**Background**
Water and sewer utilities need pictures of the inside of large pipes that nobody may enter. We build pipe inspection crawlers to order: tethered, wheeled robots that carry a camera. Each customer buys one, adds accessories and expects spares for many years. We expect to build 40 a year.

**Goals**
- In bores of 600 to 900 mm, bring the lens to within 15 mm of the pipe's axis, from the operator's desk, in 20 s at most.
- Look in any direction round the pipe and up to 120° away from straight ahead, and follow a joint round without stopping to rewind.
- Light the wall and give the picture a scale for cracks.
- Drive at 0.15 m/s or more against 100 N of tether drag, and steer.
- Clear 75 mm of silt and debris.
- Come home on the tether when power fails.
- Warn the operator when a seal leaks.

**Constraints**
- Pass a 600 mm manhole opening and lie flat in a 1 m chamber: rigid length 950 mm at most.
- Mass 30 kg at most, for two people.
- Supply from the customer's reel: 48 V DC, 200 W, through a six-core tether 9 mm thick.
- Tether pull at the crawler: 1.5 kN.
- Outdoor and wet use, IP68 at 1 bar of water, 0 to 40 °C.
- Factory cost about €12,000.
- We have CNC mills and lathes, a saw, a press, a welding bench and an assembly room. Local suppliers offer castings, forgings, sheet work, moulding, printing, gear cutting, grinding, heat treatment, plating, anodising and circuit boards.

## Design

## What the pipe asks for

A tyre with a 44 mm crown radius, 148 mm from the centre plane, rests on the curved wall. The pipe's axis then lies 44 + √((R − 44)² − 148²) above the wheels' floor: 253 mm in a 600 pipe and 422 mm in a 900. The lens must travel 169 mm.

Turning on the spot is the hardest drive case. At 25 kg each wheel carries 61 N. With friction of 0.6, the side forces resist with at most 4 × 37 N × 0.176 m = 26 N m. That is 26 / 0.296 = 88 N a side, or 11 N m at a 128 mm wheel radius. Tether drag asks only 50 N × 0.128 m = 6.4 N m a side.

## Choosing the layout

| Question | Chosen | Rejected | Reason |
|---|---|---|---|
| Wheel size | 256 mm tyres | 200 mm | With 88 mm hubs, 200 leaves 56 mm of clearance; 256 leaves 84 |
| Drives | One motor a side, chain to the second wheel | Four motors | Four gearheads, clutches and encoders strain the cost aim |
| Motor position | Lengthwise, back to back | Side by side | Two 37 mm gearheads need 74 mm; the room is 62 |
| Lift | Scissor | Telescopic mast | Only 91 mm lies between the body's top and the lens in a 600 pipe, so a mast needs several stages |
| Lift | Scissor | Parallel swing arms | 380 mm arms would shift the camera 90 mm along the pipe, and every distance reading with it |
| Camera rotation | Slip ring | Wound cable | A cable must be rewound |

Each drive ends 173 mm from its axle. Two take 346 of the 351.5 mm wheelbase, so the motors fill length that the wheels need anyway.

## Turning the wheels

A 186:1 gearhead drives a 2:1 bevel pair on one axle. An equal-sprocket 05B chain drives the other. At 10.5 N m the pinion's teeth carry about 1.1 kN; 1,110 / (8 × 1.26 × 0.3) gives 370 MPa at the root, so the pinion is case-hardened. Its shank runs in two needle bearings, which spare the gearhead's shaft any side load. That shaft still takes the pinion's thrust: 1,110 N × tan 20° × sin 26.6° = 180 N. Its maker has yet to confirm that it bears this; if not, the pinion needs a thrust bearing.

The chain sees at most 21 N m / 18 mm = 1.2 kN, against a breaking load of 4.4 kN. An adjustable shoe takes up its slack.

An electric clutch between motor and gearhead opens without power, so the reel can pull the crawler home.

Each axle steps down from 20 mm at the bearings to 19 at the seals and 18 at the hub. The outer bearing therefore slides over the seal land with 0.5 mm to spare all round. Three times the crawler's weight on one wheel gives 736 N × 60 mm / 673 mm³ = 66 MPa at the seal land.

## Raising the camera without a brake

The arms measure 380 mm between end pivots. Moving the outer pair's feet by 90 mm raises the lens from 242 to 416 mm. The pull is greatest at the bottom, where the beam rises 4.5 mm for each millimetre of foot travel: 5.6 kg (estimated) × 9.81 × 4.5 = 250 N before friction. I allow 470 N.

A Tr12 × 3 screw has a lead angle of 5.2°. It locks itself at any friction above 0.09. Greased bronze gives about 0.1 to 0.15, so the lift needs no brake, but the margin is thin and its holding has to be tested. A bronze nut pulls two acetal sliders in a track.

## Aiming the camera

The fork rotates endlessly on two 6903 bearings. The lens block pans 135° each way between two cheeks, through a 32:1 worm. A disc-spring clutch slips at about 0.5 N m, before a knock can strip the worm wheel. Two lasers 32 mm apart give the scale. The LED ring sits behind the fork; its LEDs lie at 73.5 mm radius, so they shine past the 47 mm head.

| Axis | Need | Available |
|---|---|---|
| Wheels, each side | 11 N m | 9 × 2 = 18 N m; 21 at the current limit |
| Lift | 470 N, or 0.62 N m at the screw | 20 W / 16.8 rad/s = 1.2 N m; with 30% lost in the gearbox 0.84 N m, or 640 N |
| Rotation | 0.5 N m at 30°/s = 0.26 W | 2 W motor, 275:1 and 42/18 |
| Pan | 0.3 N m at 25°/s = 0.13 W | 2 W motor, 32:1 and a worm |

The lift's 6000 bearing has a static rating of about 1.96 kN, and so small a bearing should carry only a quarter of that, 490 N, along its axis. This sets the bottom stop. With the lens at 216 mm the beam would rise 6.7 mm for each millimetre, and the pull with friction would be 700 N; from 242 mm it is 700 × 4.5 / 6.7 = 470 N. The real pull still has to be tested. In a jam the motor can push 1,000 N at its current limit, so this must fall or the bearing must grow, as it must if the pull tops 490 N.

## Keeping water out and noticing a leak

Body, lift housing, beam and camera are each filled to 0.2 bar through a valve. Rotating shafts have two lip seals back to back, one against air and one against water. Sensors in body, lift housing, beam and camera report a falling pressure, and also a rising one, since more than 2 m of water outweighs the 0.2 bar and presses in through a leak. In the lift housing water would gather ahead of the motor, where no lead reaches, so a water sensor behind it could come too late. The pressure sensor there needs a seventh pole, as motor and encoder fill six, so the lift's plug has eight. The light ring isn't filled: two bare tracks along the outer edge of its lowest LED board notice water, and the third pole of its plug reports it.

The body's side walls are 7 mm wide. An M3 hole and a 2.1 mm O-ring groove would leave 1.9 mm for three lands, so a 1.5 mm flat gasket seals the lid, squeezed to 1.2 by 26 screws.

## Making forty a year

Tooling would be spread over few pieces, and spares must be repeatable singly. So I use stock material, mostly ordinary machining, and bought gears where they fit.

| Pieces | Material | Process | What it asks of the shape |
|---|---|---|---|
| Body, lift base, beam, bracket, fork | Aluminium 6061-T6 | Milled (the fork is turned first), anodised | Rounded pocket corners, few set-ups |
| Carriers, extensions, rotation housing, ring housing | Aluminium 6061-T6 | Turned, drilled | Seats concentric in one chucking |
| Lift arms, body lid | Stainless 304 | Laser-cut | Flat; pivots reamed afterwards |
| Axles, pivot pins | Stainless 420 | Turned, hardened, ground | Separate ground lands |
| Lift screw, rotation spindle | Stainless 316 | Turned | Steps fall towards the ends |
| Towing lug | Stainless 316 | Milled | Eye's bar rounded for the shackle; room for the screw heads beside it |
| Lift nut, worm wheel | Phosphor bronze | Milled or turned, thread or teeth cut | Open access for the cutter |
| Sliders, chain shoes | Acetal | Milled | Plain blocks |
| Board carrier, gear guard | PA12 | Powder printed | No tooling |
| Ring cover | Acrylic | Turned, polished | Round |
| Rim halves | Steel DC01 | Spun, zinc-plated | Even 2 mm sheet |

Motors, tyres, chains, sprockets, bevel wheels, bearings, seals, slip ring, zoom module and connectors are bought.

## Bringing power to a moving camera

A mesh grip hands the tether's pull to a towing lug, and the plug hangs on a slack bight. Leads that pass the gears and chains lie in a covered duct in the body's roof. A coiled lead climbs to the beam: 65 mm closed, rated to 260, and stretched to an estimated 227 at full lift. An eighteen-way slip ring carries power and signals on to the head.

## Putting it together

1. Fit axles and carriers, then leads and duct covers, drives, chains, boards and towing lug; close the lid.
2. Build the lift on its base and lower it onto the body. A dowel guides its blind-mate plug home.
3. Build lens block, fork and rotation drive, and mount the camera, then the ring.
4. Pressurise and test; fit the wheels last.

For service, wheels and extensions come off with screws, and the camera leaves with its bracket.

## Checking against the brief

| Target | Verdict |
|---|---|
| Lens within 15 mm of the axis, 600 to 900 | Met: exact at 600, 6 mm low at 900, before tyre squash |
| Height change in 20 s | 90 / 8 = 11 s at rated speed; the pull from the bottom, with friction, to be tested |
| View all round, 120° off axis | Met: endless, 135° |
| Light and scale | Lasers fitted; light to be tested |
| 0.15 m/s against 100 N | 0.2 m/s and torque met; grip of 0.41 on slime to be tested |
| Steering | Torque met for friction of 0.6, but the tyres then grip with 2 × 37 = 74 N a side, not 88, so they spin as it turns on the spot; grip to be tested, and the track widened if it turns too little |
| 75 mm clearance | Met: 84 mm under the hubs |
| Return without power | Clutches open; drag to be tested |
| Leak warning | Fitted: pressure sensors in body, lift housing, beam and camera, a water sensor in the light ring. Cooling from 40 to 0 °C alone costs 1.2 × 40 / 313 = 0.15 bar, so the alarm's allowance for temperature has to be worked out |
| 600 mm manhole | Met: 376 × 338 mm lowered, 506 across corners |
| 950 mm length | Met: about 840 with plug |
| 30 kg | 25 kg estimated; to be weighed |
| 48 V, 200 W | 6.1 A × 24 V / 0.9 = 163 W at the crawler; loss in the tether to be tested |
| 1.5 kN tether pull | Met: the lug's screws take 1.07 kN of 3.0 each; the shackle is rated at 2.7 kN, the grip at 2 |
| IP68 at 1 bar, 0 to 40 °C | Open: 1 − 0.2 = 0.8 bar lies on lip seals of a type made for about 0.5, so pressure-rated ones must replace them; then to be tested |
| €12,000 | Not costed: parts and hours must be priced before release; served by two drives for four wheels, stock bevel wheels and sprockets, and no moulds |

The towing lug is fixed because no eye bolt serves. An M8 eye is rated at 1.4 kN along its axis, and at less on a slant. An M10 eye has a 25 mm collar, and set low enough for this to seat on the rear wall, it would touch the tether plug as it turns. On the grip's slant of 25°, 1.5 kN tips the lug about its lower edge with 1,359 N × 16 mm + 634 N × 34 mm = 43 N m. Its M5 screws sit 19 and 5 mm above that edge, so each upper one takes 43,300 / (2 × (19 + 5² / 19)) = 1,070 N; even soft A2 yields only at 14.2 mm² × 210 MPa = 3.0 kN. Counted as a free ring, the eye's 8 mm bar bends with 0.318 × 1,500 N × 14 mm = 6.7 N m, or 6,680 / 50.3 = 133 MPa; stainless 316 yields at about 200.

The lid has no metal stop, so screw torque sets the gasket's squeeze. The right torque must be found by trial, and checked again once the rubber has settled. The fork-tip LEDs are estimated to run close to their 110 °C limit in still 40 °C air. The cheeks beside them may then burn a hand, so the axis board dims them, and with them the side lamps on the same switch, until these are safe to touch. How far has to be tested before we release the crawler, and it costs light.

design.py (build123d, millimetres) builds the pieces and their assembly, and ends with product, the parts list, where each made piece names the folder of its shop programs. Its other words: bodies: what moves as one, the first standing still; joins: how the copies of a body hold; joints: a tree, each at 0 in the pose drawn; stops: copies that meet at the end of a range; loops: pins that close a linkage; couples: gears, screws, belts and cables; rolls: how it runs on the floor; springs: their two ends; cables: drawn only; order: each copy with the way it comes from, and how far; show: about six seconds of the product at work; along: threaded on before the wire is fixed; yearly: how many are made in a year; spec: the ratings, loads, sizes and flows of such a product; drives: what moves each axis; tools: tool points with their payload; tolerances: datums, sizes and fits that matter, by piece. Part 1 of 5:

FILE: design.py
"""Tethered pipe inspection crawler: skid-steered chassis, scissor lift, LED ring and a pan-and-rotate laser camera.

x runs along the axles (+x is the crawler's left), -y is forward, z is up; the origin lies on the floor under the front axle.
"""
from math import acos, atan2, cos, degrees, hypot, pi, radians, sin, sqrt, tan

from build123d import *


# ---------------------------------------------------------------- sizes: wheels
TYRE_R, TYRE_HALF, CROWN_R, TREAD_DEPTH = 128, 40, 44, 3.5
TREAD_PITCHES, TREAD_ROW_ANGLE, TREAD_GROOVE = 32, 15, 2.6
WHEELBASE, TRACK = 351.5, 296  # 0.5 short of 44 chain pitches, which leaves the chains slack for fitting
RIM_SEAT_R, RIM_FLANGE_R, RIM_DEPTH, RIM_SHEET, RIM_BEND = 51, 57.5, 28, 2, 4  # 2.10-4 split rim
RIM_BOLT_R, RIM_PILOT_D, VALVE_ANGLE, VALVE_R, VALVE_LEAN = 33, 12, -65, 36, 13
HUB_R, CARRIER_END, NOSE_END = 44, 71, 105
SPANNER_HOLE_D, SPANNER_HOLE_AT, SPANNER_HOLE_ANGLE = 2.5, 26, 230
EXTENSION_START, EXTENSION_END = CARRIER_END + 1, TRACK / 2 - RIM_SHEET

# ---------------------------------------------------------------- sizes: body, from the front axle
BODY_HALF, BODY_FRONT, BODY_REAR, BODY_BOTTOM, BODY_TOP = 38, -44, 480, -23, 34
ROOM_HALF, ROOM_FRONT, ROOM_REAR, CEILING, GEAR_ROOM = 31, -37, 458, 22.5, 24.5
LID_T, LID_GASKET_T, LID_GAP, LID_NOTCH, LID_NOTCH_DEPTH = 3, 1.5, 1.2, (26.5, -34), 1.2
LID_GASKET_ENDS, LID_GASKET_LUG = (5, 9), 4  # the width of its front and rear lands, and how far a lug reaches round its screw
GASKET_T, GASKET_GAP, GASKET_BAND, REBATE = 1, 0.8, 2.2, 2.8  # under the beam cover
CORD_D, CORD_LAND, CORD_GROOVE, CORD_DEPTH = 1.5, 1, 2.1, 1.15  # face O-rings, squeezed 23%
LID_SCREWS = [(s * x, y) for s in (1, -1) for x, y in ((32, -39.5), *[(34.5, y) for y in (-20, *range(20, 340, 52), 372, 421.5, 471)], (14, 471))]
CARRIER_SCREWS = [(u * 30, v * 13.5) for u in (1, -1) for v in (1, -1)]
SPIGOT_D, GEAR_SEAT_D, AXLE_D, SEAL_LAND_D, HUB_SEAT_D = 32, 15, 20, 19, 18
AXLE_BEARINGS, AXLE_SEALS, AXLE_CIRCLIP = (42, 74), 97, 86  # from the centre plane
SEAL_LAND, AXLE_STEP = (88, NOSE_END), 1.5
BEVEL_START, SPROCKET_START, SPROCKET_END, HUB_KEY_AT = 4, 16, 27, 126
BEVEL_MODULE, BEVEL_TEETH, PINION_TEETH, BEVEL_FACE, BEVEL_TIP_D = 1.5, 30, 15, 8, 45.5
BEVEL_TOE = 1 - 2 * BEVEL_FACE / (BEVEL_MODULE * hypot(BEVEL_TEETH, PINION_TEETH))
CHAIN_PITCH, CHAIN_W, CHAIN_RUN, SPROCKET_TEETH, SPROCKET_T = 8, 8.6, 44, 14, 2.8  # ISO 606 05B-1
SPROCKET_R = CHAIN_PITCH / 2 / sin(pi / SPROCKET_TEETH)
CHAIN_BACK, CHAIN_LIFT = SPROCKET_R + 3.3, 12  # the shoe lifts the lower run by 8 to 27, and so takes up 4 of chain
SHOE_X, SHOE_HALF, SHOE_FLAT, SHOE_T, SHOE_HUB, STUD_L = 15.9, 8, 6, 4, 9, 52
BULKHEAD_FRONT, DRIVE_FACE, BULKHEAD_HALF, BULKHEAD_BOTTOM = 25, 51, 20, -15.5
BULKHEAD_SCREWS, BULKHEAD_DOWEL = [(s * 16, y) for y in (30, 46) for s in (1, -1)], 38
SHANK_D, NEEDLE_D, NEEDLE_L, NEEDLE_SEAT = 18, 24, 12, 23.97  # the pinion's two HK 1812 needle bearings
DRIVE_SHAFT_D, DRIVE_SHAFT_L, PINION_KEY_AT, PINION_KEY_L = 10, 20, 40, 16
PINION_END, PINION_BORE, PINION_KEYWAY, PINION_RELIEF, PINION_RELIEF_D = DRIVE_FACE - 2.3, DRIVE_SHAFT_D + 0.04, (3, DRIVE_SHAFT_D / 2 + 1.4), (29.5, 33), 13.4
DRIVE_D, DRIVE_BOLT_R, GEARHEAD_L, CLUTCH_L, MOTOR_L, ENCODER_L = 37, 15, 53, 16, 47, 6
BOARD_W, BOARD_L, BOARD_T, BOARDS_Y, BOARD_CARRIER_T, BOARD_GAP = 58, 70, 1.6, 420, 6.5, 18
BOARD_SCREWS = [(u * 24.5, v * 30.5) for u in (1, -1) for v in (1, -1)]
BOARD_CARRIER_SCREWS, THERMAL_PAD, THERMAL_PAD_T = [(0, -25), (0, 25)], ((-17, 19), (-19, 7)), 8
TETHER_Z, LUG_Z, BODY_VALVE_X, BODY_VALVE_Z, TETHER_BAY_END = -9, 25.5, -22, 1, 470
LUG_EYE_AT, LUG_EYE_R, LUG_BAR_D, LUG_HALF, LUG_FOOT, LUG_FOOT_T = 20, 14, 8, 30.5, (-16, 8), 6  # heights are from the eye's middle
LUG_ARM_HALF, LUG_ARM_END, LUG_ARM_T = 19, 19, 7
LUG_SCREWS = [(s * 24.5, z) for s in (1, -1) for z in (3, -11)]
SHACKLE_L, SHACKLE_JAW, SHACKLE_D = 20, 10, 5  # 5 mm D shackle
GRIP_SLOPE, GRIP_ROPE_D, GRIP_OFFSET, GRIP_SLEEVE = 25, 2.5, 6.2, (206.5, 306.5)  # from the eye's rear bar
LEAD_FOOT, LIFT_WIRE = (-7, 272), (-7, 210.5)  # ways through the roof
DUCT_X, DUCT_HALF, DUCT_TOP, DUCT_BRANCH_TOP, DUCT_ENDS, DUCT_CROSSING, DUCT_CORNER = 7.5, 4.7, 30.5, 26, (-22, 386), (102, 117), 4.1  # cable duct in the ceiling
DUCT_COVER_X, DUCT_COVER_L, DUCT_COVER_T, DUCT_SCREWS = (-5, 15), 49, 1.5, [(-0.5, -21), (-0.5, 19)]  # clear of the limit sensors' bays
DUCT_COVER_YS, GUARD_START, GUARD_WALL, GUARD_END, GUARD_CHUTE = (-4, 76.5, 142, 261), 327, 375.5, 384.5, 12
GEAR_GUARD_SCREWS = [(-0.5, 332), (15.5, 380.7), (-15.5, 380.7)]
LIFT_PLUG_D, LIFT_PLUG_L, LIFT_SOCKET_FLANGE = 8, 5.5, 3.2

# ---------------------------------------------------------------- sizes: lift, from the top of the body
ARM_HALF, ARM_ANGLE, ARM_T, INNER_X, OUTER_X = 190, 33.5, 5, 23.5, 29.5
PIVOT_Y, PIVOT_Z, PIN_D, PIN_GROUND_D, BUSH_D = 344, 8, 8, 7.96, 10
SPAN, RISE = 2 * ARM_HALF * cos(radians(ARM_ANGLE)), 2 * ARM_HALF * sin(radians(ARM_ANGLE))
FOOT_Y, LIFT_RANGE = PIVOT_Y - SPAN, (-54.2, 36)  # travel of the feet, for 174 of lift; lower down the pull would overload the thrust bearing
LIMIT_LEAD, SENSOR_D, SENSOR_T = 4, 8, 3  # past the magnet at each stop: it has 23 mT there, and 6.9 mT trips it 2.5 earlier
TIE_AT, TIE_EYE = (95, 1.5), (169, -3)
BASE_HALF, BASE_TAIL_HALF, BASE_T, DECK, DECK_END = 28, INNER_X - 1, 6, 17, 92
LANE_HALF, LANE_END, CROSSHEAD_HALF, SKID_HALF, SKID_END, GUIDE_AT, GUIDE_D, GUIDE_L = 17, 100, 9.8, 3.45, 33, 23, 6, 32
SLIDER_BORE, GUIDE_SEAT = PIN_D + 0.05, GUIDE_D - 0.05  # free on the foot pin, tight on the guide pin
BASE_SCREWS_FRONT, BASE_SCREWS_REAR, BASE_DOWEL = [(22.5, 82), (-22.5, 82)], [(17, 292), (-17, 292)], (0, 250)
BASE_SCREWS_NOSE, BASE_NOSE_SEAT = [(3.4, -41.2), (-3.4, -41.2)], 13.6  # under the nose block
BASE_NOSE_R, TAB_T, TAB_BEVEL, TAB_SCREWS = (4, 7), 4, 3, [(7.5, 10), (-7.5, 10)]
NOSE_HALF, NOSE_FRONT, NOSE_REAR, NOSE_SCREW, PLUG_X, PLUG_Z, NOSE_VENT = 15, -43, -29, (-33, 20.5), 9, 1, (-8, -40, 0.5)
SCREW_Z, HOOD_R, MAGNET_AT, NUT_ENDS = 24, 14, 18, (8, 28)
SCREW_D, SCREW_PITCH, CREST_CLEARANCE, THREAD_ROOT_W = 12, 3, 0.25, 1.05  # ISO 2904 Tr12x3, with 0.17 of end play
NUT_BORE, NUT_LEAD_IN = SCREW_D - SCREW_PITCH, 2  # both mouths are countersunk past the thread's root
LIFT_HOUSING_Y, LIFT_HOUSING_L, LIFT_HOUSING_HALF, LIFT_HOUSING_TOP = 100, 124, 20, 20
LIFT_SEALS, THRUST_AT, LIFT_WALL, LIFT_MOTOR_AT, LIFT_MOTOR_L, LIFT_BOLT_R = 4, 10.5, 32, 36, 72, 8.5
LIFT_SLOT_W, LIFT_SLOT_FLOOR, LIFT_SLOT_R = 3.2, 14.5, 1.5  # the motor's tang floats in the screw's slot, clear of its round floor
LIFT_HOUSING_SCREWS = [(s * 16, y) for s in (1, -1) for y in (26, 98)]
LIFT_GAUGE_X, LIFT_GAUGE_D, LIFT_GAUGE_T = 5, 8, 3  # pressure sensor on the motor's end
GUARD_T, GUARD_SCREWS = 1.5, [(9.5, 25), (-9.5, 25)]

# ---------------------------------------------------------------- sizes: top beam, from its rear pivot
BEAM_HALF, BEAM_BOTTOM, BEAM_TOP, BEAM_REAR, BEAM_STEP = 28.5, -9, 6.7, 36, -204
TONGUE_HALF, TONGUE_TOP, TONGUE_FRONT = 23, 15, -392
COVER_FRONT, COVER_TOP, BEAM_ROOM_HALF = -179, 19.5, 16
COVER_SCREWS = [(s * 21.2, y) for s in (1, -1) for y in (-174.5, -105, -35, 31)]
BRACKET_BOTTOM, BRACKET_TAIL_TOP, BRACKET_TOP, BRACKET_FRONT = 8.3, 16.5, 32, -489
BRACKET_SCREWS = [(y, 11.8) for y in (-189, -227, -370)]
ACCESSORY_SCREWS = [(-196, -1.5), (-64, -1.5)]
BEAM_VALVE, LEAD_HEAD, GLAND_L = (8, 22), (11.5, 13.5), 6
BEAM_GLANDS, GLAND_BAY_HALF, GLAND_BAY_FRONT, CABLE_WAY_FLOOR, RING_LEAD_D = [(7.5, 13), (-7.5, 13)], 14.5, -192, 9.8, 3
LEAD_D, COIL_R, COIL_UPPER_TURNS, TETHER_D, TETHER_PLUG_L = 4.8, 10, 3.5, 9, 60
COIL_LOWER_TURNS, COIL_LOWER_PITCH, COIL_TAIL, COIL_RATING = 10, 5.2, 14, 4  # the lower turns stand between the inner arms; rated to 4 times its retracted length
COIL_TURNS = COIL_LOWER_TURNS + COIL_UPPER_TURNS
COIL_RETRACTED = round(COIL_TURNS * LEAD_D)
AXIS_BOARD_W, AXIS_BOARD_L, AXIS_BOARD_Y, AXIS_BOARD_Z = 30, 132, -83, -3
AXIS_BOARD_SCREWS = [(0, -61.5), (0, 61.5)]

# ---------------------------------------------------------------- sizes: camera and ring, from where the camera's axes cross
CAMERA_Y, CAMERA_Z = -593, -9.7  # from the beam's rear pivot
HEAD_R, CHEEK_Z, CHEEK_SEAM, CHEEK_FRONT, CHEEK_REAR, FORK_FRONT, FORK_REAR = 47, 28, 35, -24, 86, 49, 100
CHEEK_COVER_SCREWS = [(s * 22, y) for s in (1, -1) for y in (-15, 17, 49, 81)]
CHEEK_SCREWS = [(s * x, y) for s in (1, -1) for x, y in ((12, 80), (24, 63))]
CHEEK_DOWELS, CHEEK_WIRE_Y, CHEEK_WIRE_D = [(26.5, 73), (-26.5, 73)], 72, 9
FLANK_HOLE_D, FLANK_HOLE_DEPTH, FLANK_HOLE_Y, FLANK_HOLE_ANGLES = 2.4, 2.5, 3, (45, 135)
HEAD_BOARD_W, HEAD_BOARD_L, HEAD_BOARD_T, HEAD_BOARD_AT, HOME_R = 24, 44, 1, (3, 41), 22
TIP_T, TIP_SCREWS, TIP_BOARD_W, TIP_BOARD_H, TIP_BOARD_Z = 12, [(0, 43.3), (29.5, 31.3), (-29.5, 31.3)], 47, 9, 34.8
TIP_NOTCH_W, TIP_FLANGE_T = 4.4, 2
TIP_POTTING_T, TIP_ROOM_DEPTH, LAMP_PLUG_AT, LAMP_PLUG_L = 2, 7, (-5, 40), 12
TIP_BOARD_Y = CHEEK_FRONT - TIP_POTTING_T
BLOCK_HALF, BLOCK_SEAM, LENS_FACE, BEZEL_D = 27.6, 13, -42, 41
BEZEL_THREAD, WINDOW_SEAT = 35, -31.5  # M35x1
BLOCK_SCREWS = [(u * 35, v * 21) for u in (1, -1) for v in (1, -1)]
LASERS = [(16, 19), (-16, 19)]
ZOOM_SCREWS, ZOOM_SEAT, ZOOM_SEAL_T, BLOCK_FLOOR = [(4, -20), (-4, -20)], 3.4, 0.8, -21
LAMP_X, LAMP_FLOOR, LAMP_TAB, LAMP_SCREWS, FLUTES = 31, -12, -30.5, [(27, 13), (27, -13)], (-13, 0, 13)
PAN_AS_DRAWN, PAN_LIMIT = -20, 135
STOP_R, PAN_BEARING_SEAT, PAN_BEARING_W, TRUNNION_D = 14, 14.99, 4, 10
SLEEVE_SEAT_D, PAN_LAND_D, PAN_LAND_L, PAN_SEAL_D, PAN_SEAL_W = 10.4, 12, 7, 18, 3  # two lip seals 12 x 18 x 3 on a hard sleeve
SEAL_BOSS_D, SEAL_BOSS_Z, SEAL_BOSS_GAP = 20.4, 24.2, 0.4  # each cheek's seal housing dips into the lens block
SEAL_RECESS_Z = SEAL_BOSS_Z - SEAL_BOSS_GAP
GEAR_MODULE, GEAR_BACKLASH, ROLL_GEAR_TEETH, ROLL_PINION_TEETH, WORM_WHEEL_TEETH, WORM_D = 0.5, 0.03, 42, 18, 32, 6
ROLL_MESH_PLAY = 0.1  # the motor's plate stands on posts, so the centres are opened for their scatter
ROLL_CENTRES = GEAR_MODULE * (ROLL_GEAR_TEETH + ROLL_PINION_TEETH) / 2 + ROLL_MESH_PLAY
WORM_X, WORM_Z, WORM_LEAD_ANGLE = (GEAR_MODULE * WORM_WHEEL_TEETH + WORM_D) / 2, 37.5, degrees(atan2(GEAR_MODULE, WORM_D))
WORM_WHEEL_FACE, ROLL_GEAR_FACE, ROLL_PINION_FACE = (-1.75, 1.75), (5.8, 9.8), (4, 8)
WORM_ENDS, WORM_NECK, WORM_SCREW_Y, WORM_BACKLASH, WORM_FLOAT = (-9, 6), (-5, -3), -7, 0.08, 0.05
WORM_SHAFT_D, WORM_BEARING_D, WORM_BEARING_W, WORM_FLANGE_T, WORM_SHIM_T = 3, 8, 4, 0.9, 0.5  # F693 bearings and DIN 988 shims
WORM_BEARINGS = WORM_ENDS[0] - WORM_SHIM_T - WORM_FLOAT, WORM_ENDS[1] + WORM_SHIM_T
WORM_LUGS = WORM_BEARINGS[0] - WORM_FLANGE_T, WORM_BEARINGS[1] + WORM_FLANGE_T
WORM_HEAD, WORM_SLOT_W, WORM_SLOT_FLOOR, WORM_FLAT_W = (10.7, 14.5), 1.5, 12, 3
PAN_MOTOR_Y, PAN_MOTOR_L, PAN_FOOT_T, PAN_FOOT_HALF, PAN_LUG_HALF = 19, 44, 4, 15.5, 5
PAN_MOUNT_SCREWS, PAN_MOUNT_DOWELS = [(-12.7, -12.7), (-12.7, 15), (-3, 15)], [(2, -13), (2, 13)]
TAIL_R, TAIL_FRONT, TAIL_L = 25, 91, 108.5
TAIL_GROOVE_X, TAIL_GROOVE_W, TAIL_GROOVE_FLOOR, TAIL_GROOVE = 11, 1.5, 21.6, (60, 91)
TAIL_SEALS, TAIL_BEARINGS, TAIL_BEARING_W, TAIL_SEAM, TAIL_O_RING, TAIL_GEAR, TAIL_POST_L = 4.5, (10.5, 37), 7, 24, (34.5, 37.2), 44, 13
HOUSING_L = TAIL_GEAR + 1.3
TAIL_PLATE, TAIL_BORE_END, TAIL_VALVE, TAIL_FLAT_START, TAIL_FLAT, TAIL_SOCKET = HOUSING_L + TAIL_POST_L, 63, 72, 88.5, 5.5, 98.5
TAIL_WELL_HALF, TAIL_ROOMS = 14, [(-4.4, 35, TAIL_FLAT_START - 2.5), (-10.4, 23, TAIL_L - 2.5)]  # each room's offset, diameter and end
TAIL_CAP_SCREW_Z, TAIL_CAP_SCREW_ANGLES = 28, (60, 120, 240, 300)
TAIL_SCREWS, TAIL_POSTS, ROLL_MOTOR_L, SLIP_RING_L = (19, 77), [(4, 17.2), (4, -17.2)], 44, 26
SPINDLE_BOLT_R, SPINDLE_BORE, SPINDLE_FLAT, TAIL_STEP_R, TAIL_SPIGOT_R, TAIL_VALVE_SEAT = 19, 8, (0.8, 5.2), 22.52, 21.97, 23.8
SPINDLE_SEAT_D, SPINDLE_NUT_T, AIR_WAY_D = 16.98, 4, 2.5  # the bearings slide on, and an M12x1 nut clamps them
SPINDLE_GEAR, SPACER_L = TAIL_FRONT - CHEEK_REAR + TAIL_GEAR, TAIL_BEARINGS[1] - TAIL_BEARINGS[0] - TAIL_BEARING_W
SPINDLE_THREAD = [SPINDLE_GEAR + ROLL_GEAR_FACE[1] + z for z in (-0.2, SPINDLE_NUT_T)]
ELBOW_H, ELBOW_L, ELBOW_D, RING_PLUG_L = 22.5, 31, 11, 30  # IEC 61076-2 moulded plugs: the M12 elbow is 28 high and 38.5 long
COLLAR_END, COLLAR_SCREW_Z, PINION_SCREW_Z, GEAR_SCREW_Z = 39.6, 2.7, 2, 3
SLIP_SHOULDER, SLIP_FACE, SLIP_WASHER_T, SLIP_SPRING_H, SLIP_THREAD, SLIP_FLATS = 35.05, WORM_Z + WORM_WHEEL_FACE[1], 0.8, 0.6, (39.2, 43.7), 5  # friction clutch of the pan
RING_OUTER_R, RING_INNER_R, RING_BACK, RING_FLOOR, RING_T = 96, 57, 163, 10, 29
CHANNEL_INNER_R, CHANNEL_OUTER_R, LED_R, LED_BAND, LED_SECTOR, LED_SCREW_ANGLE = 61, 92.5, 73.5, 22, 115, 30
RING_LIP, RING_SCREW_Z, RING_SCREW_ANGLES, LED_SECTORS = 23, 17, range(15, 360, 45), (30, 150, 270)
RELIEF_R, RELIEF_Z, RING_LEAD, RING_GROOVES = 93, 15.2, 0.5, {"outer": (11.3, 14), "wiper": (19.3, 22), "inner": (24.3, 27)}
RING_LEAD_L = RING_LEAD / tan(radians(30))
HOLDER_HALF, HOLDER_L, HOLDER_TOP, HOLDER_SCREW_X, HOLDER_SCREW_Y = 21, 48, 87, 16.5, 24
HOLDER_WIRE, HOLDER_WIRE_D, RING_SCREW_GRIP = (-4.5, 39), 12, 14

# ---------------------------------------------------------------- sizes: where the leads meet the boards
POWER_PLUGS = {"tether": (0, -29.5), "link": (-9, 29.5), "head": (11, 29.5)}
CONTROL_PLUGS = {"link": (-9, 29.5), "lift": (0, 19.5), "left": (24, 12), "right": (-24, 12), "limits": (-24, -12)}
AXIS_PLUGS = {"lead": (0, 53), "rotation": (0, -45), "fork": (0, -53), "ring": (-11, -43)}
HEAD_PLUGS = {"supply": (-5.5, 15), "signals": (5.5, 15), "pan drive": (-5.5, 8), "pan motor": (5.5, 8), "zoom": (-6, 1), "lasers": (6, 1), "lower lamp": (-7.5, -6), "upper lamp": (7.5, -6)}
RING_PAD_ANGLE, TIP_WIRE, TIP_PAD_Y, SIDE_WIRE_X, LAMP_PAD = 55, (-6, 40), 2.6, 35, 3.4

# ---------------------------------------------------------------- standards
PITCH = {1.6: 0.35, 2: 0.4, 2.5: 0.45, 3: 0.5, 4: 0.7, 5: 0.8, 6: 1, 8: 1.25}
CLEARANCE = {1.6: 1.8, 2: 2.4, 2.5: 2.9, 3: 3.4, 4: 4.5, 5: 5.5, 6: 6.6, 8: 9}
CAP_HEAD = {1.6: 3, 2: 3.8, 2.5: 4.5, 3: 5.5, 4: 7, 5: 8.5, 6: 10, 8: 13}
HEX_KEY = {1.6: 1.5, 2: 1.5, 2.5: 2, 3: 2.5, 4: 3, 5: 4, 6: 5, 8: 6}
LEFT, RIGHT, REAR, FRONT, UP, DOWN = (1, 0, 0), (-1, 0, 0), (0, 1, 0), (0, -1, 0), (0, 0, 1), (0, 0, -1)
SIDES, CUT = (1, -1), Mode.SUBTRACT


# ================================================================ features
def polar(r, angle):
    return r * cos(radians(angle)), r * sin(radians(angle))


def circle_of(r, count, start=0):
    return [polar(r, start + 360 * k / count) for k in range(count)]


def both(half):
    return -half, half


def facing(point, way, across=None):
    """A place at point whose z axis runs along way."""
    return Location(Plane(origin=point, x_dir=across, z_dir=way))


def outline(points, plane):
    """A closed sketch through (u, v) or (u, v, corner radius)."""
    with BuildSketch(plane) as sketch:
        Polygon(*[p[:2] for p in points], align=None)
        for u, v, *radius in points:
            if radius and radius[0]:
                fillet(sketch.vertices().sort_by_distance((u, v, 0))[0], radius[0])
    return sketch.sketch


def widened(points, by, plane):
    with BuildSketch(plane) as sketch:
        add(outline(points, Plane.XY))
        offset(amount=by)
    return sketch.sketch


def mirrored(points):
    """Half an outline, closed by its mirror image about u = 0."""
    return [*points, *[(-u, *rest) for u, *rest in reversed(points)]]


def prism(points, axis, span, mode=Mode.ADD):
    """Extrudes an outline over span: (y, z) along X, (x, z) along Y, (x, y) along Z."""
    plane, way = {"X": (Plane.YZ.offset(span[0]), LEFT), "Y": (Plane.XZ.offset(-span[0]), REAR), "Z": (Plane.XY.offset(span[0]), UP)}[axis]
    extrude(outline(points, plane), span[1] - span[0], dir=way, mode=mode)


def slab(x, y, z, r=0, axis="Z", mode=Mode.ADD):
    """A block or pocket over three spans, its edges along axis rounded."""
    u, v, span = {"X": (y, z, x), "Y": (x, z, y), "Z": (x, y, z)}[axis]
    prism([(u[0], v[0], r), (u[1], v[0], r), (u[1], v[1], r), (u[0], v[1], r)], axis, span, mode)


def turn(profile, mode=Mode.ADD):
    """Revolves (radius, z) points about Z."""
    revolve(outline(profile, Plane.XZ), Axis.Z, mode=mode)


def rounds(points, way, steps, mode=Mode.ADD):
    """A stepped round boss from each point along way; steps are (diameter, distance) corners."""
    with BuildPart() as tool:
        turn([(0, steps[0][1]), *[(d / 2, z) for d, z in steps], (0, steps[-1][1])])
    with Locations(*[facing(point, way) for point in points]):
        add(tool.part, mode=mode)


def holes(points, way, steps):
    rounds(points, way, steps, CUT)


def plain(d, depth):
    return [(d, 0), (d, depth)]


def seat(d, depth, lead=0.3):
    """A close bore with a lead-in."""
    return [(d + 2 * lead, 0), (d, lead), (d, depth)]


def tapped(d, depth):
    """A blind thread, drilled two pitches deeper."""
    return [(d, 0), (d, depth), (d - PITCH[d], depth), (d - PITCH[d], depth + 2 * PITCH[d])]


def counterbored(d, sunk, depth):
    return [(CAP_HEAD[d] + 0.5, 0), (CAP_HEAD[d] + 0.5, sunk), (CLEARANCE[d], sunk), (CLEARANCE[d], depth)]


def countersunk(d, depth):
    return [(2.24 * d, 0), (CLEARANCE[d], (2.24 * d - CLEARANCE[d]) / 2), (CLEARANCE[d], depth)]


def groove(r, root, z0, z1):
    """The corners of a groove in a turned profile."""
    return [(r, z0), (root, z0), (root, z1), (r, z1)]


def cord_groove(room, face, way):
    """A closed groove round a room, for the O-ring under its cover."""
    with BuildPart() as tool:
        for by, mode in ((CORD_LAND + CORD_GROOVE, Mode.ADD), (CORD_LAND, CUT)):
            extrude(widened(room, by, face), CORD_DEPTH, dir=way, mode=mode)
    add(tool.part, mode=CUT)


def hexagon(across_flats, span, mode=Mode.ADD):
    prism(circle_of(across_flats / sqrt(3), 6), "Z", span, mode)


def keyseat(shaft_d, width, depth, length, at):
    """DIN 6885 keyseat on the +x side of a shaft."""
    with BuildSketch(Plane.YZ.offset(shaft_d / 2 - depth)) as sketch:
        with Locations((0, at)):
            SlotOverall(length, width, rotation=90)
    extrude(sketch.sketch, depth, mode=CUT)


def half_tooth(module, teeth, r, backlash):
    """Half the angle of a 20 degree involute tooth at radius r, in degrees."""
    base = module * teeth / 2 * cos(radians(20))
    roll = acos(min(base / r, 1))
    return degrees((pi / 2 - backlash / module) / teeth + tan(radians(20)) - radians(20) - tan(roll) + roll)


def gear_outline(teeth, z, twist=0, module=GEAR_MODULE, backlash=GEAR_BACKLASH):
    """A spur gear's section at height z, with a tooth on +x."""
    pitch_r = module * teeth / 2
    flank = [(r, half_tooth(module, teeth, r, backlash)) for r in (pitch_r - 1.25 * module, pitch_r, pitch_r + module)]
    edges = []
    for k in range(teeth):
        middle = twist + 360 * k / teeth
        rising, falling = ([(*polar(r, middle + s * a), z) for r, a in flank] for s in (-1, 1))
        next_root = (*polar(flank[0][0], middle + 360 / teeth - flank[0][1]), z)
        edges += [Edge.make_three_point_arc(*rising), Edge.make_line(rising[2], falling[2]), Edge.make_three_point_arc(*falling[::-1]), Edge.make_line(falling[0], next_root)]
    return Face(Wire(edges))


# ================================================================ standard parts
def make_cap_screw(d, length):
    with BuildPart() as part:
        head = CAP_HEAD[d] / 2
        turn([(0, -length), (0.38 * d, -length), (d / 2, 0.12 * d - length), (d / 2, 0), (head, 0), (head, 0.9 * d), (head - 0.1 * d, d), (0, d)])
        hexagon(HEX_KEY[d], (0.45 * d, d), CUT)
    return part.part


def make_button_screw(d, length):
    with BuildPart() as part:
        head, high = {3: 2.85, 4: 3.8}[d], 0.55 * d
        turn([(0, -length), (d / 2, -length), (d / 2, 0), (head, 0), (head, 0.2 * high), (0.6 * head, high, 0.3 * d), (0, high)])
        hexagon(0.8 * HEX_KEY[d], (0.3 * high, high), CUT)
    return part.part


def make_sunk_screw(d, length):
    with BuildPart() as part:
        turn([(0, -length), (d / 2, -length), (d / 2, -0.62 * d), (1.12 * d, 0), (0, 0)])
        hexagon(0.8 * HEX_KEY[d], (-0.44 * d, 0), CUT)
    return part.part


def make_set_screw(d, length):
    with BuildPart() as part:
        add(make_stud(d, length))
        hexagon(d / 2, (-0.39 * length, 0), CUT)
    return part.part


def make_stud(d, length):
    with BuildPart() as part:
        turn([(0, -length), (0.38 * d, -length), (d / 2, 0.12 * d - length), (d / 2, 0), (0, 0)])
    return part.part


def make_nut(d, across_flats, height):
    with BuildPart() as part:
        hexagon(across_flats, (0, height))
        Hole(d / 2)
    return part.part


def make_ring(bore, outside, width):
    """A washer, sleeve or bearing ring; balls and shields are left out"""
    with BuildPart() as part:
        turn([(bore / 2, 0), (outside / 2, 0), (outside / 2, width), (bore / 2, width)])
    return part.part


def make_disc(d, length, edge=0.2):
    """A dowel, magnet or pane."""
    with BuildPart() as part:
        Cylinder(d / 2, length, align=(Align.CENTER, Align.CENTER, Align.MIN))
        chamfer(part.edges().filter_by(GeomType.CIRCLE), edge)
    return part.part


def make_circlip(bore, outside, width, gap):
    with BuildPart() as part:
        add(make_ring(bore, outside, width))
        slab((0, outside), both(gap / 2), (0, width), mode=CUT)
    return part.part


def make_o_ring(bore, cord):
    with BuildPart() as part:
        Torus((bore + cord) / 2, cord / 2)
    return part.part


def make_laid_o_ring(room):
    """An O-ring as it lies in the groove round a room."""
    path = widened(room, CORD_LAND + CORD_GROOVE / 2, Plane.XY).wire()
    with BuildPart() as part:
        with BuildSketch(Plane(origin=path @ 0, z_dir=path % 0)):
            Circle(CORD_D / 2)
        sweep(path=path)
    return part.part


def make_lip_seal(shaft, outside, width):
    with BuildPart() as part:
        r, big = shaft / 2, outside / 2
        turn([(r + 0.6, 0), (big, 0), (big, width), (big - 1.2, width), (big - 1.2, 1.5), (r + 1.5, 1.5), (r + 1.2, width - 0.3),
              (r + 0.4, width - 0.3), (r - 0.15, width - 1.2)])
    return part.part


def make_key(width, length):
    with BuildPart() as part:
        with BuildSketch(Plane.YZ):
            SlotOverall(length, width, rotation=90)
        extrude(amount=width)
    return part.part


def make_standoff(length):
    with BuildPart() as part:
        hexagon(5.5, (0, length))
        rounds([(0, 0, 0)], DOWN, plain(3, 5))
        holes([(0, 0, length)], DOWN, plain(3, 8))
    return part.part


def make_pivot_bush():
    with BuildPart() as part:
        turn([(PIN_D / 2 + 0.01, -5), (BUSH_D / 2, -5), (BUSH_D / 2, 0), (7.5, 0), (7.5, 0.9), (PIN_D / 2 + 0.01, 0.9)])
    return part.part


def make_sleeve(d, length):
    """Lines a wire way."""
    return make_ring(d - 0.4, d - 0.04, length)


def make_slip_spring():
    """Disc spring, 0.85 high when free."""
    with BuildPart() as part:
        turn([(3.1, SLIP_SPRING_H - 0.5), (5.75, 0), (6.25, 0), (6.25, 0.5), (3.6, SLIP_SPRING_H), (3.1, SLIP_SPRING_H)])
    return part.part


def make_gland(cable_d):
    """Its sealing insert is closed on the cable's jacket."""
    with BuildPart() as part:
        turn([(0, -5), (4, -5), (4, 0), (5, 0), (5, GLAND_L, 2), (0, GLAND_L)])
        hexagon(11, (0, 3))
        Hole(cable_d / 2)
    return part.part


def make_fill_valve():
    with BuildPart() as part:
        turn([(0, -5), (3, -5), (3, 0), (7, 0), (7, 3, 2.5), (0, 3)])
        hexagon(4, (0.8, 3), CUT)
    return part.part


def make_socket(d, length):
    """Keyed bulkhead socket: thread below z = 0, flange and mouth above."""
    with BuildPart() as part:
        turn([(0, -length), (d / 2, -length), (d / 2, 9), (d / 2 - 2, 9), (d / 2 - 2, 3), (0, 3)])
        hexagon(d + 3, (0, 3))
        slab((d / 2 - 3, d / 2 - 1), both(0.8), (3, 9))
    return part.part


def make_plug(d, length, cable_d):
    """Plug with its coupling nut and bend relief."""
    with BuildPart() as part:
        turn([(d / 2, 0), (d / 2 + 1.5, 0), (d / 2 + 1.5, 9), (d / 2, 10), (d / 2, 0.7 * length), (cable_d / 2 + 1.5, length), (0, length), (0, 6.5), (d / 2, 6.5)])
    return part.part


def make_elbow_plug():
    """Right-angle M12 plug; its cable leaves along +x."""
    with BuildPart() as part:
        top = ELBOW_H + ELBOW_D / 2
        turn([(6, 0), (7.5, 0), (7.5, 11), (6.5, 12), (6.5, top, 1), (0, top), (0, 6.2), (6, 6.2)])
        rounds([(0, 0, ELBOW_H)], LEFT, [(ELBOW_D - 0.4, 0), (ELBOW_D - 0.4, 0.6 * ELBOW_L), (LEAD_D + 2.5, ELBOW_L)])
    return part.part


def make_lift_socket():
    """Potted into the body's roof from inside; z = 0 is the top of the roof."""
    with BuildPart() as part:
        roof, r = CEILING - BODY_TOP, LIFT_PLUG_D / 2 - 0.05
        turn([(0, roof - LIFT_SOCKET_FLANGE), (6, roof - LIFT_SOCKET_FLANGE), (6, roof), (r, roof), (r, 0), (3.1, 0), (2.55, -0.8), (2.55, -6), (0, -6)])
        slab((1.8, 3), both(0.5), (-6, -1))
    return part.part


def make_lift_plug():
    """Potted into the lift housing's floor; it finds its socket as the lift is set on its dowel."""
    with BuildPart() as part:
        r = LIFT_PLUG_D / 2 - 0.05
        turn([(0, -5.7), (2, -5.7), (2.5, -5.2), (2.5, 0.2), (5, 0.2), (5, BASE_T), (r, BASE_T), (r, BASE_T + LIFT_PLUG_L), (0, BASE_T + LIFT_PLUG_L)])
        slab((1.7, 3), both(0.6), (-6, -0.5), mode=CUT)
    return part.part


def make_towing_lug():
    """From the rear wall, at the height of its eye; the eye's bar is round, so that the shackle finds its own slant."""
    with BuildPart() as part:
        slab(both(LUG_ARM_HALF), (0, LUG_ARM_END), both(LUG_ARM_T / 2), 2)  # stiffens the eye's sides
        holes([(0, LUG_EYE_AT, LUG_ARM_T / 2)], DOWN, plain(2 * LUG_EYE_R - 2, LUG_ARM_T))
        slab(both(LUG_HALF), (0, LUG_FOOT_T), LUG_FOOT, 2, "Y")
        with Locations((0, LUG_EYE_AT, 0)):
            Torus(LUG_EYE_R, LUG_BAR_D / 2)
        holes([(x, LUG_FOOT_T, z) for x, z in LUG_SCREWS], FRONT, plain(CLEARANCE[5], LUG_FOOT_T))
    return part.part


def make_shackle():
    """From the middle of its pin."""
    leg = (SHACKLE_JAW + SHACKLE_D) / 2
    bend = SHACKLE_L + SHACKLE_D - leg
    with BuildPart() as part:
        with BuildLine(Plane.YZ) as bow:
            Line((leg, 0), (leg, bend))
            ThreePointArc((leg, bend), (0, bend + leg), (-leg, bend))
            Line((-leg, bend), (-leg, 0))
        with BuildSketch(Pos(0, leg, 0)):
            Circle(SHACKLE_D / 2 - 0.1)
        sweep(path=bow.line)
        for s in SIDES:
            rounds([(0, s * SHACKLE_JAW / 2, 0)], (0, s, 0), plain(2 * SHACKLE_D, SHACKLE_D))
        holes([(0, 0, 0)], REAR, plain(SHACKLE_D, SHACKLE_JAW))
        holes([(0, 0, 0)], FRONT, plain(SHACKLE_D + 0.3, SHACKLE_JAW))
    return part.part


def make_shackle_pin():
    with BuildPart() as part:
        end = SHACKLE_JAW / 2 + SHACKLE_D
        rounds([(0, end, 0)], FRONT, [(SHACKLE_D, 0), (SHACKLE_D, 2 * end), (8, 2 * end), (8, 2 * end + 1.5)])
        slab(both(1.2), (-end - 9, -end), both(3.5), 2.5, "X")
        holes([(2, -end - 5.5, 0)], RIGHT, plain(2.5, 4))
    return part.part


def make_tether_grip():
    """A wire rope eye with a mesh sleeve, which closes on the tether under pull; the mesh is drawn as a tube"""
    (start, end), eye = GRIP_SLEEVE, 8
    centre = SHACKLE_L - (LUG_BAR_D + GRIP_ROPE_D) / 2 + eye
    with BuildPart() as part:
        with Locations(facing((0, 0, centre), REAR, LEFT)):
            Torus(eye, GRIP_ROPE_D / 2)
        rounds([(0, 0, centre + eye - 2)], UP, [(6, 0), (6, 12), (GRIP_ROPE_D, 12), (GRIP_ROPE_D, start - centre + 6)])
        rounds([(0, GRIP_OFFSET, start)], UP, plain(TETHER_D + 2, end - start))
        holes([(0, GRIP_OFFSET, start)], UP, plain(TETHER_D, end - start))
    return part.part


# ================================================================ wheels
def tread_block(row):
    """One diamond of the tread; the outermost rows run out as ribbed shoulder lugs."""
    angle, side = row * TREAD_ROW_ANGLE, 1 if row > 0 else -1
    out, up = polar(1, angle)
    r = TYRE_R - CROWN_R + CROWN_R * out
    along = pi * r / TREAD_PITCHES - TREAD_GROOVE / sqrt(2)
    across = CROWN_R * radians(TREAD_ROW_ANGLE) - TREAD_GROOVE / sqrt(2)
    plane = Plane(origin=(r, 0, CROWN_R * up), x_dir=REAR, z_dir=(out, 0, up))
    far_end = [(along, side * 12.5), (-along, side * 12.5)] if abs(row) == 3 else [(0, side * across)]
    with BuildPart() as block:
        extrude(outline([(-along, 0), (0, -side * across), (along, 0), *far_end], plane.offset(1)), 9, dir=-plane.z_dir)
        Torus(TYRE_R - CROWN_R, CROWN_R, rotation=(0, 0, 180), mode=Mode.INTERSECT)
        if abs(row) == 3:
            for u in (-3.5, 2.5):
                extrude(outline([(u, side * 4), (u + 1, side * 4), (u + 1, side * 13), (u, side * 13)], plane), 2.6, dir=-plane.z_dir, mode=CUT)
    return block.part


def bead_to_bead(crown_r, shoulder, widest, bead):
    """An arc over the crown and one down each side wall."""
    centre = TYRE_R - CROWN_R
    r, z = polar(crown_r, shoulder)
    ThreePointArc((centre + r, -z), (centre + crown_r, 0), (centre + r, z))
    for s in SIDES:
        ThreePointArc((centre + r, s * z), (widest[0], s * widest[1]), (bead[0], s * bead[1]))


def make_tyre():
    step = 360 / TREAD_PITCHES
    with BuildPart() as pitch:
        with BuildSketch(Plane.XZ):
            with BuildLine():
                r, z = polar(CROWN_R - TREAD_DEPTH, 60)
                shoulder = TYRE_R - CROWN_R + r
                ThreePointArc((shoulder, -z), (TYRE_R - TREAD_DEPTH, 0), (shoulder, z))
                bead_to_bead(36, 60, (76, 33), (RIM_SEAT_R, 14))
                flange = RIM_DEPTH - RIM_SHEET
                for s in SIDES:
                    Polyline((shoulder, s * z), (102.5, s * 39.4), (100.5, s * 39.9), (100, s * 39.1))  # kerbing rib
                    ThreePointArc((100, s * 39.1), (90.5, s * TYRE_HALF), (68, s * 34))
                    Polyline((68, s * 34), (66.5, s * 34), (58.5, s * 27.5), (58, s * flange), (55, s * flange), (RIM_SEAT_R, s * 22), (RIM_SEAT_R, s * 14))
            make_face()
        revolve(axis=Axis.Z, revolution_arc=step)
        for row in range(-3, 4):
            block = tread_block(row)
            with PolarLocations(0, 2 - row % 2, start_angle=row % 2 * step / 2, angular_range=2 * step):
                add(block)
        revolve(outline([(1, -50), (140, -50), (140, 50), (1, 50)], Plane.XZ), Axis.Z, step, mode=Mode.INTERSECT)
    skin = [f for f in pitch.faces() if 0.01 < degrees(atan2(f.center().Y, f.center().X)) < step - 0.01]
    with BuildPart() as part:
        add(Solid(Shell([f.rotate(Axis.Z, k * step) for k in range(TREAD_PITCHES) for f in skin])), clean=False)
    return part.part


def make_inner_tube():
    with BuildPart() as part:
        for wall, mode in ((0, Mode.ADD), (1.2, CUT)):
            with BuildSketch(Plane.XZ):
                with BuildLine():
                    bead_to_bead(36 - wall, 60, (76, 33 - wall), (RIM_SEAT_R + wall, 14 - wall / 2))
                    Line((RIM_SEAT_R + wall, wall / 2 - 14), (RIM_SEAT_R + wall, 14 - wall / 2))
                make_face()
            revolve(axis=Axis.Z, mode=mode)
    return part.part


VALVE_WAY = (-sin(radians(VALVE_LEAN)), 0, cos(radians(VALVE_LEAN)))


def make_tyre_valve():
    with BuildPart() as part:
        rounds([(RIM_SEAT_R, 0, 0)], RIGHT, plain(3.6, RIM_SEAT_R - VALVE_R))
        rounds([(VALVE_R, 0, 0)], VALVE_WAY, [(6, -1), (6, 18), (7.7, 19), (7.7, 29)])  # 8V1 thread
    return part.part


def make_valve_cap():
    with BuildPart() as part:
        turn([(3.85, 0), (4.8, 0), (4.8, 9.5), (3.6, 10.5), (3.6, 14, 1), (0, 14), (0, 9), (3.85, 9)])
    return part.part


def make_rim_half():
    with BuildPart() as part:
        t, wall, flange = RIM_SHEET, RIM_SEAT_R - RIM_SHEET, RIM_DEPTH - RIM_SHEET
        turn([(RIM_PILOT_D / 2, 0), (RIM_SEAT_R, 0, RIM_BEND + t), (RIM_SEAT_R, flange, RIM_BEND), (RIM_FLANGE_R, flange), (RIM_FLANGE_R, RIM_DEPTH),
              (wall, RIM_DEPTH, RIM_BEND + t), (wall, t, RIM_BEND), (RIM_PILOT_D / 2, t)])
        holes([(*p, 0) for p in circle_of(RIM_BOLT_R, 4, 45) + circle_of(RIM_BOLT_R, 2, 90)], UP, plain(CLEARANCE[6], t))
        slab((24, 52), both(4.5), (0, 7), 4.2, mode=CUT)  # way for the valve
    return part.part


def make_axle_extension():
    with BuildPart() as part:
        length, recess = EXTENSION_END - EXTENSION_START, NOSE_END + 2 - EXTENSION_START
        r = HUB_SEAT_D / 2
        turn([(39, 0), (HUB_R - 0.6, 0), (HUB_R, 0.6), (HUB_R, length - 1), (HUB_R - 1, length), (r, length), (r, recess + 0.6), (r + 0.6, recess), (39, recess, 1)])
        slab((0, r + 2.8), both(3), (recess, length), mode=CUT)  # DIN 6885 keyway
        holes([(*p, length) for p in circle_of(RIM_BOLT_R, 4, VALVE_ANGLE + 45)], DOWN, plain(13, 9))  # room for the rim's nuts
        holes([(*p, length) for p in circle_of(RIM_BOLT_R, 2, VALVE_ANGLE + 90)], DOWN, tapped(6, 14))
    return part.part


def make_bearing_carrier():
    with BuildPart() as part:
        face, nose, floor, clip = (x - BODY_HALF for x in (CARRIER_END, NOSE_END, AXLE_BEARINGS[0], AXLE_CIRCLIP))
        spigot, bore = SPIGOT_D / 2 - 0.02, 20.99  # 42 N7 for two 6004 bearings, which drop in at 80 C
        turn([(11, -6.5), (spigot - 0.6, -6.5), (spigot, -5.9), *groove(spigot, 14.4, -4.7, -2), (spigot, 0), (39, 0), (39, 3), (HUB_R - 0.6, 3), (HUB_R, 3.6),
              (HUB_R, face - 0.6), (HUB_R - 0.6, face), (26, face, 0.8), (26, nose - 1), (25, nose), (21.6, nose), (bore, nose - 1),
              *groove(bore, 22, clip + 1, clip), (bore, floor), (18, floor), (18, floor - 1), (11, floor - 1)])
        holes([(*p, face) for p in CARRIER_SCREWS], DOWN, counterbored(5, face - 18.5, face))
        holes([(*polar(HUB_R, SPANNER_HOLE_ANGLE), SPANNER_HOLE_AT)], (*polar(-1, SPANNER_HOLE_ANGLE), 0), plain(SPANNER_HOLE_D, 3))  # for a pin spanner
    return part.part

def stub_axle(gears_from):
    """Stub axle, measured from the crawler's centre plane. It steps down outward, so that the bearing clears the seal land and the seals clear the keyseat."""
    with BuildPart() as part:
        r, small, end, pilot, hub = AXLE_D / 2, GEAR_SEAT_D / 2, gears_from - 3, RIM_PILOT_D / 2 - 0.1, HUB_SEAT_D / 2 - 0.015
        collar = AXLE_BEARINGS[0] + 12, AXLE_BEARINGS[1]
        turn([(0, end), (small - 0.5, end), (small, end + 0.5), *groove(small, 7.15, gears_from - 1.2, gears_from - 0.1), (small, SPROCKET_END),
              (r - 0.5, SPROCKET_END), (r, SPROCKET_END + 0.5), *groove(r, 12.5, *collar), (r, SEAL_LAND[0] - AXLE_STEP), *[(SEAL_LAND_D / 2, z) for z in SEAL_LAND],
              (hub, SEAL_LAND[1] + AXLE_STEP), (hub, EXTENSION_END - 1.5), (hub - 0.6, EXTENSION_END), (pilot, EXTENSION_END), (pilot, EXTENSION_END + 3),
              (pilot - 0.5, EXTENSION_END + 3.5), (0, EXTENSION_END + 3.5)])
        keyseat(GEAR_SEAT_D, 5, 3, int(SPROCKET_END - gears_from - 1), (gears_from + SPROCKET_END) / 2)
        keyseat(HUB_SEAT_D, 6, 3.5, 28, HUB_KEY_AT)
        holes([(0, 0, EXTENSION_END + 3.5)], DOWN, tapped(8, 17))
    return part.part


def make_driven_axle():
    return stub_axle(BEVEL_START)


def make_chain_axle():
    return stub_axle(SPROCKET_START)


# ================================================================ wheel drives
def back_cone(teeth, mate, height, share=1):
    """(radius, z) of a point so high over a bevel gear's pitch cone, at a share of the way from its apex to its heel."""
    cone, reach = atan2(teeth, mate), BEVEL_MODULE * hypot(teeth, mate) / 2
    return share * (reach * sin(cone) + height * cos(cone)), share * (reach * cos(cone) - height * sin(cone))


def bevel_gap(teeth, mate, share):
    """The tooth gap on +x: root, base circle, middle and tip of one flank, and back down the other."""
    virtual = teeth / cos(atan2(teeth, mate))
    pitch_r = BEVEL_MODULE * virtual / 2
    flank = [polar(r, 180 / virtual - half_tooth(BEVEL_MODULE, virtual, r, 0.1)) for r in (pitch_r + k * BEVEL_MODULE for k in (-1.25, -0.5, 0.3, 1.2))]
    corners = [(back_cone(teeth, mate, u - pitch_r, share), s * share * v) for s in SIDES for u, v in flank[::s]]
    return [(r, y, z) for (r, z), y in corners]


def bevel_blank(teeth, mate, rim, hub):
    """Its apex lies at the origin, and its rim is so many modules deep; hub closes the profile from the back round to the front."""
    toe_root, *tips, heel_root = (back_cone(teeth, mate, k * BEVEL_MODULE, share) for k, share in ((-1.5, BEVEL_TOE), (1, BEVEL_TOE), (1, 1), (-rim, 1)))
    turn([toe_root, *tips, heel_root, (hub[0][0], heel_root[1]), *hub, (hub[-1][0], toe_root[1])])


def bevel_gap_section(teeth, mate, share):
    """The flanks are radial up to the base circle, and follow the involute from there."""
    gap = bevel_gap(teeth, mate, share)
    flanks = [Edge.make_three_point_arc(*gap[k:k + 3]) for k in (1, 4)]
    return Wire(flanks + [Edge.make_line(gap[k - 1], gap[k]) for k in (0, 1, 4, 7)])


def bevel_teeth(teeth, mate, phase):
    sections = [bevel_gap_section(teeth, mate, share) for share in (BEVEL_TOE - 0.03, 1.03)]
    with PolarLocations(0, teeth, start_angle=phase * 360 / teeth):
        add(Solid.make_loft(sections, ruled=True), mode=CUT)


def make_bevel_wheel():
    with BuildPart() as part:
        r = GEAR_SEAT_D / 2
        bevel_blank(BEVEL_TEETH, PINION_TEETH, 3, [(13, SPROCKET_START), (r, SPROCKET_START), (r, BEVEL_START), (11.5, BEVEL_START)])
        bevel_teeth(BEVEL_TEETH, PINION_TEETH, 0)
        rounds([(0, 0, 0)], UP, plain(BEVEL_TIP_D, SPROCKET_START), Mode.INTERSECT)
        slab((0, r + 2.3), both(2.5), (0, SPROCKET_START), mode=CUT)
    return part.part


def pinion_blank():
    with BuildPart() as part:
        floor, start = PINION_RELIEF
        bevel_blank(PINION_TEETH, BEVEL_TEETH, 1.5, [(SHANK_D / 2, PINION_END - 1), (SHANK_D / 2 - 0.4, PINION_END), (0, PINION_END)])
        holes([(0, 0, PINION_END)], DOWN, seat(PINION_BORE, PINION_END - floor))
        turn([(0, floor), (PINION_RELIEF_D / 2, floor, 0.5), (PINION_RELIEF_D / 2, start, 0.5), (0, start)], CUT)  # the keyway's tool and chips run out here
    return part.part


def make_bevel_pinion():
    """Case hardened. Its ground shank runs in the bulkhead's needle bearings, so the gearhead's shaft has no side load."""
    with BuildPart() as part:
        width, top = PINION_KEYWAY
        add(pinion_blank())
        bevel_teeth(PINION_TEETH, BEVEL_TEETH, 0.5)
        slab((0, top), both(width / 2), (PINION_RELIEF[1] - 0.3, PINION_END), mode=CUT)  # DIN 6885 keyway
    return part.part


def make_sprocket():
    with BuildPart() as part:
        length = SPROCKET_END - SPROCKET_START
        with BuildSketch(Plane.XY.offset(length - SPROCKET_T)):
            Circle(SPROCKET_R + 1.4)
            with PolarLocations(SPROCKET_R, SPROCKET_TEETH):
                Circle(2.53)
                Polygon((-1, -2.3), (2, -3.6), (2, 3.6), (-1, 2.3), align=None)
        extrude(amount=SPROCKET_T)
        rounds([(0, 0, 0)], UP, plain(25, length))
        Hole(GEAR_SEAT_D / 2)
        slab((0, GEAR_SEAT_D / 2 + 2.3), both(2.5), (0, length), mode=CUT)
    return part.part


def make_chain():
    """102 links, with the lower run lifted by its shoe; the plates and pin ends of each side are drawn as one band"""
    straight = WHEELBASE / 2 - 1.5 * CHAIN_PITCH

    def loop(r):
        with BuildSketch() as sketch:
            SlotCenterToCenter(WHEELBASE, 2 * r)
            Polygon(*mirrored([(straight, -r), (SHOE_FLAT, CHAIN_LIFT - r)]), align=None, mode=CUT)
        return sketch.sketch

    with BuildPart() as part:
        for s in SIDES:
            with BuildSketch(Plane.XY.offset(s * 1.5)):
                add(loop(CHAIN_BACK))
                add(loop(CHAIN_BACK - 7), mode=CUT)
            extrude(amount=s * (CHAIN_W / 2 - 1.5))
        run = SPROCKET_R * cos(pi / SPROCKET_TEETH)
        places = [WHEELBASE * ((k + 0.5) / CHAIN_RUN - 0.5) for k in range(1, CHAIN_RUN - 1)]
        rollers = [(u, v) for u in places for v in (run, CHAIN_LIFT * min(1, (straight - abs(u)) / (straight - SHOE_FLAT)) - run)]
        rollers += [(s * (WHEELBASE / 2 + u), v) for s in SIDES for u, v in circle_of(SPROCKET_R, SPROCKET_TEETH) if u > -CHAIN_PITCH]
        with Locations(*rollers):
            Cylinder(2.5, 3)
    return part.part


def make_chain_shoe():
    """Tensioner, clamped between two nuts on a stud; the chain's plates ride on z = 0."""
    with BuildPart() as part:
        prism(mirrored([(SHOE_HALF, -SHOE_T), (SHOE_HALF, -1), (SHOE_FLAT, 0)]), "X", (0, ROOM_HALF - 0.3 - SHOE_X))
        slab(both(4.7), both(SHOE_HALF), (-SHOE_T, SHOE_HUB))
        holes([(0, 0, SHOE_HUB)], DOWN, plain(5.3, SHOE_HUB + SHOE_T))
    return part.part


def make_drive_gearhead():
    with BuildPart() as part:
        bore, pilot = DRIVE_SHAFT_D / 2 + 0.1, NEEDLE_SEAT / 2 - 0.015
        turn([(bore, -2), (pilot, -2), (pilot, 0), (DRIVE_D / 2, 0), (DRIVE_D / 2, GEARHEAD_L), (0, GEARHEAD_L), (0, 10), (bore, 10)])
        holes([(*p, 0) for p in circle_of(DRIVE_BOLT_R, 4, 45)], UP, plain(3, 6))
    return part.part


def make_drive_shaft():
    with BuildPart() as part:
        rounds([(0, 0, 10)], DOWN, plain(DRIVE_SHAFT_D, DRIVE_SHAFT_L + 10))
        keyseat(DRIVE_SHAFT_D, 3, 1.8, PINION_KEY_L, PINION_KEY_AT - DRIVE_FACE)
    return part.part


def make_motor_shaft(d, length, inside):
    """Output shaft along -z, with a flat on +y."""
    with BuildPart() as part:
        rounds([(0, 0, inside)], DOWN, plain(d, length + inside))
        slab(both(d), (d / 2 - 0.5, d), (-length, -4), mode=CUT)
    return part.part


def make_motor_bulkhead():
    """One bore seats the pinion's bearings and the gearhead's pilot; measured from the axle."""
    with BuildPart() as part:
        length = DRIVE_FACE - BULKHEAD_FRONT
        slab(both(BULKHEAD_HALF), (BULKHEAD_FRONT, DRIVE_FACE), (BULKHEAD_BOTTOM, CEILING))
        holes([(0, DRIVE_FACE, 0)], FRONT, seat(NEEDLE_SEAT, length))
        holes([(x, DRIVE_FACE, z) for x, z in circle_of(DRIVE_BOLT_R, 4, 45)], FRONT, plain(CLEARANCE[3], length))
        holes([(*p, BULKHEAD_BOTTOM) for p in BULKHEAD_SCREWS], UP, plain(CLEARANCE[4], CEILING - BULKHEAD_BOTTOM))
        slab((-1.5, 7), (BULKHEAD_DOWEL - 1.52, BULKHEAD_DOWEL + 1.52), (CEILING - 3.8, CEILING), 1.45, mode=CUT)  # slides onto its dowel, and so into mesh
    return part.part


# ================================================================ body
REAR_WALL = BODY_REAR - ROOM_REAR
BULKHEAD_YS = BULKHEAD_DOWEL, WHEELBASE - BULKHEAD_DOWEL
BODY_ROOM = mirrored([(ROOM_HALF, ROOM_FRONT, 8.5), (ROOM_HALF, ROOM_REAR, 8.5), (8.5, ROOM_REAR, 2), (8.5, TETHER_BAY_END, 8.2)])
SENSOR_YS = [FOOT_Y + MAGNET_AT + end + lead for end, lead in zip(LIFT_RANGE, both(LIMIT_LEAD))]
DUCT_COVERS = [Pos(0, y, CEILING - DUCT_COVER_T) * Rot(0, 0, 180 * (y < DUCT_CROSSING[0])) for y in DUCT_COVER_YS]


def duct():
    """It passes each axle on the side away from the bevel wheel. Covers, bulkheads and the gear guard close it wherever something turns."""
    (front, rear), (start, end), skew = DUCT_ENDS, DUCT_CROSSING, DUCT_HALF * tan(radians(22.5))
    middle = [(-DUCT_X, front, 0), (-DUCT_X, start, skew), (DUCT_X, end, skew), (DUCT_X, rear, 0)]
    prism([(x + s * DUCT_HALF, y - s * v, DUCT_CORNER) for s in SIDES for x, y, v in middle[::s]], "Z", (CEILING, DUCT_TOP), CUT)
    bays = [(y, (-DUCT_X - DUCT_CORNER, DUCT_CORNER), DUCT_TOP) for y in SENSOR_YS] + [(LEAD_FOOT[1], (LEAD_FOOT[0] - DUCT_CORNER, DUCT_X + DUCT_CORNER), DUCT_BRANCH_TOP)]
    for y, span, top in bays:
        slab(span, [y + v for v in both(DUCT_CORNER + 0.05)], (CEILING, top), DUCT_CORNER, mode=CUT)
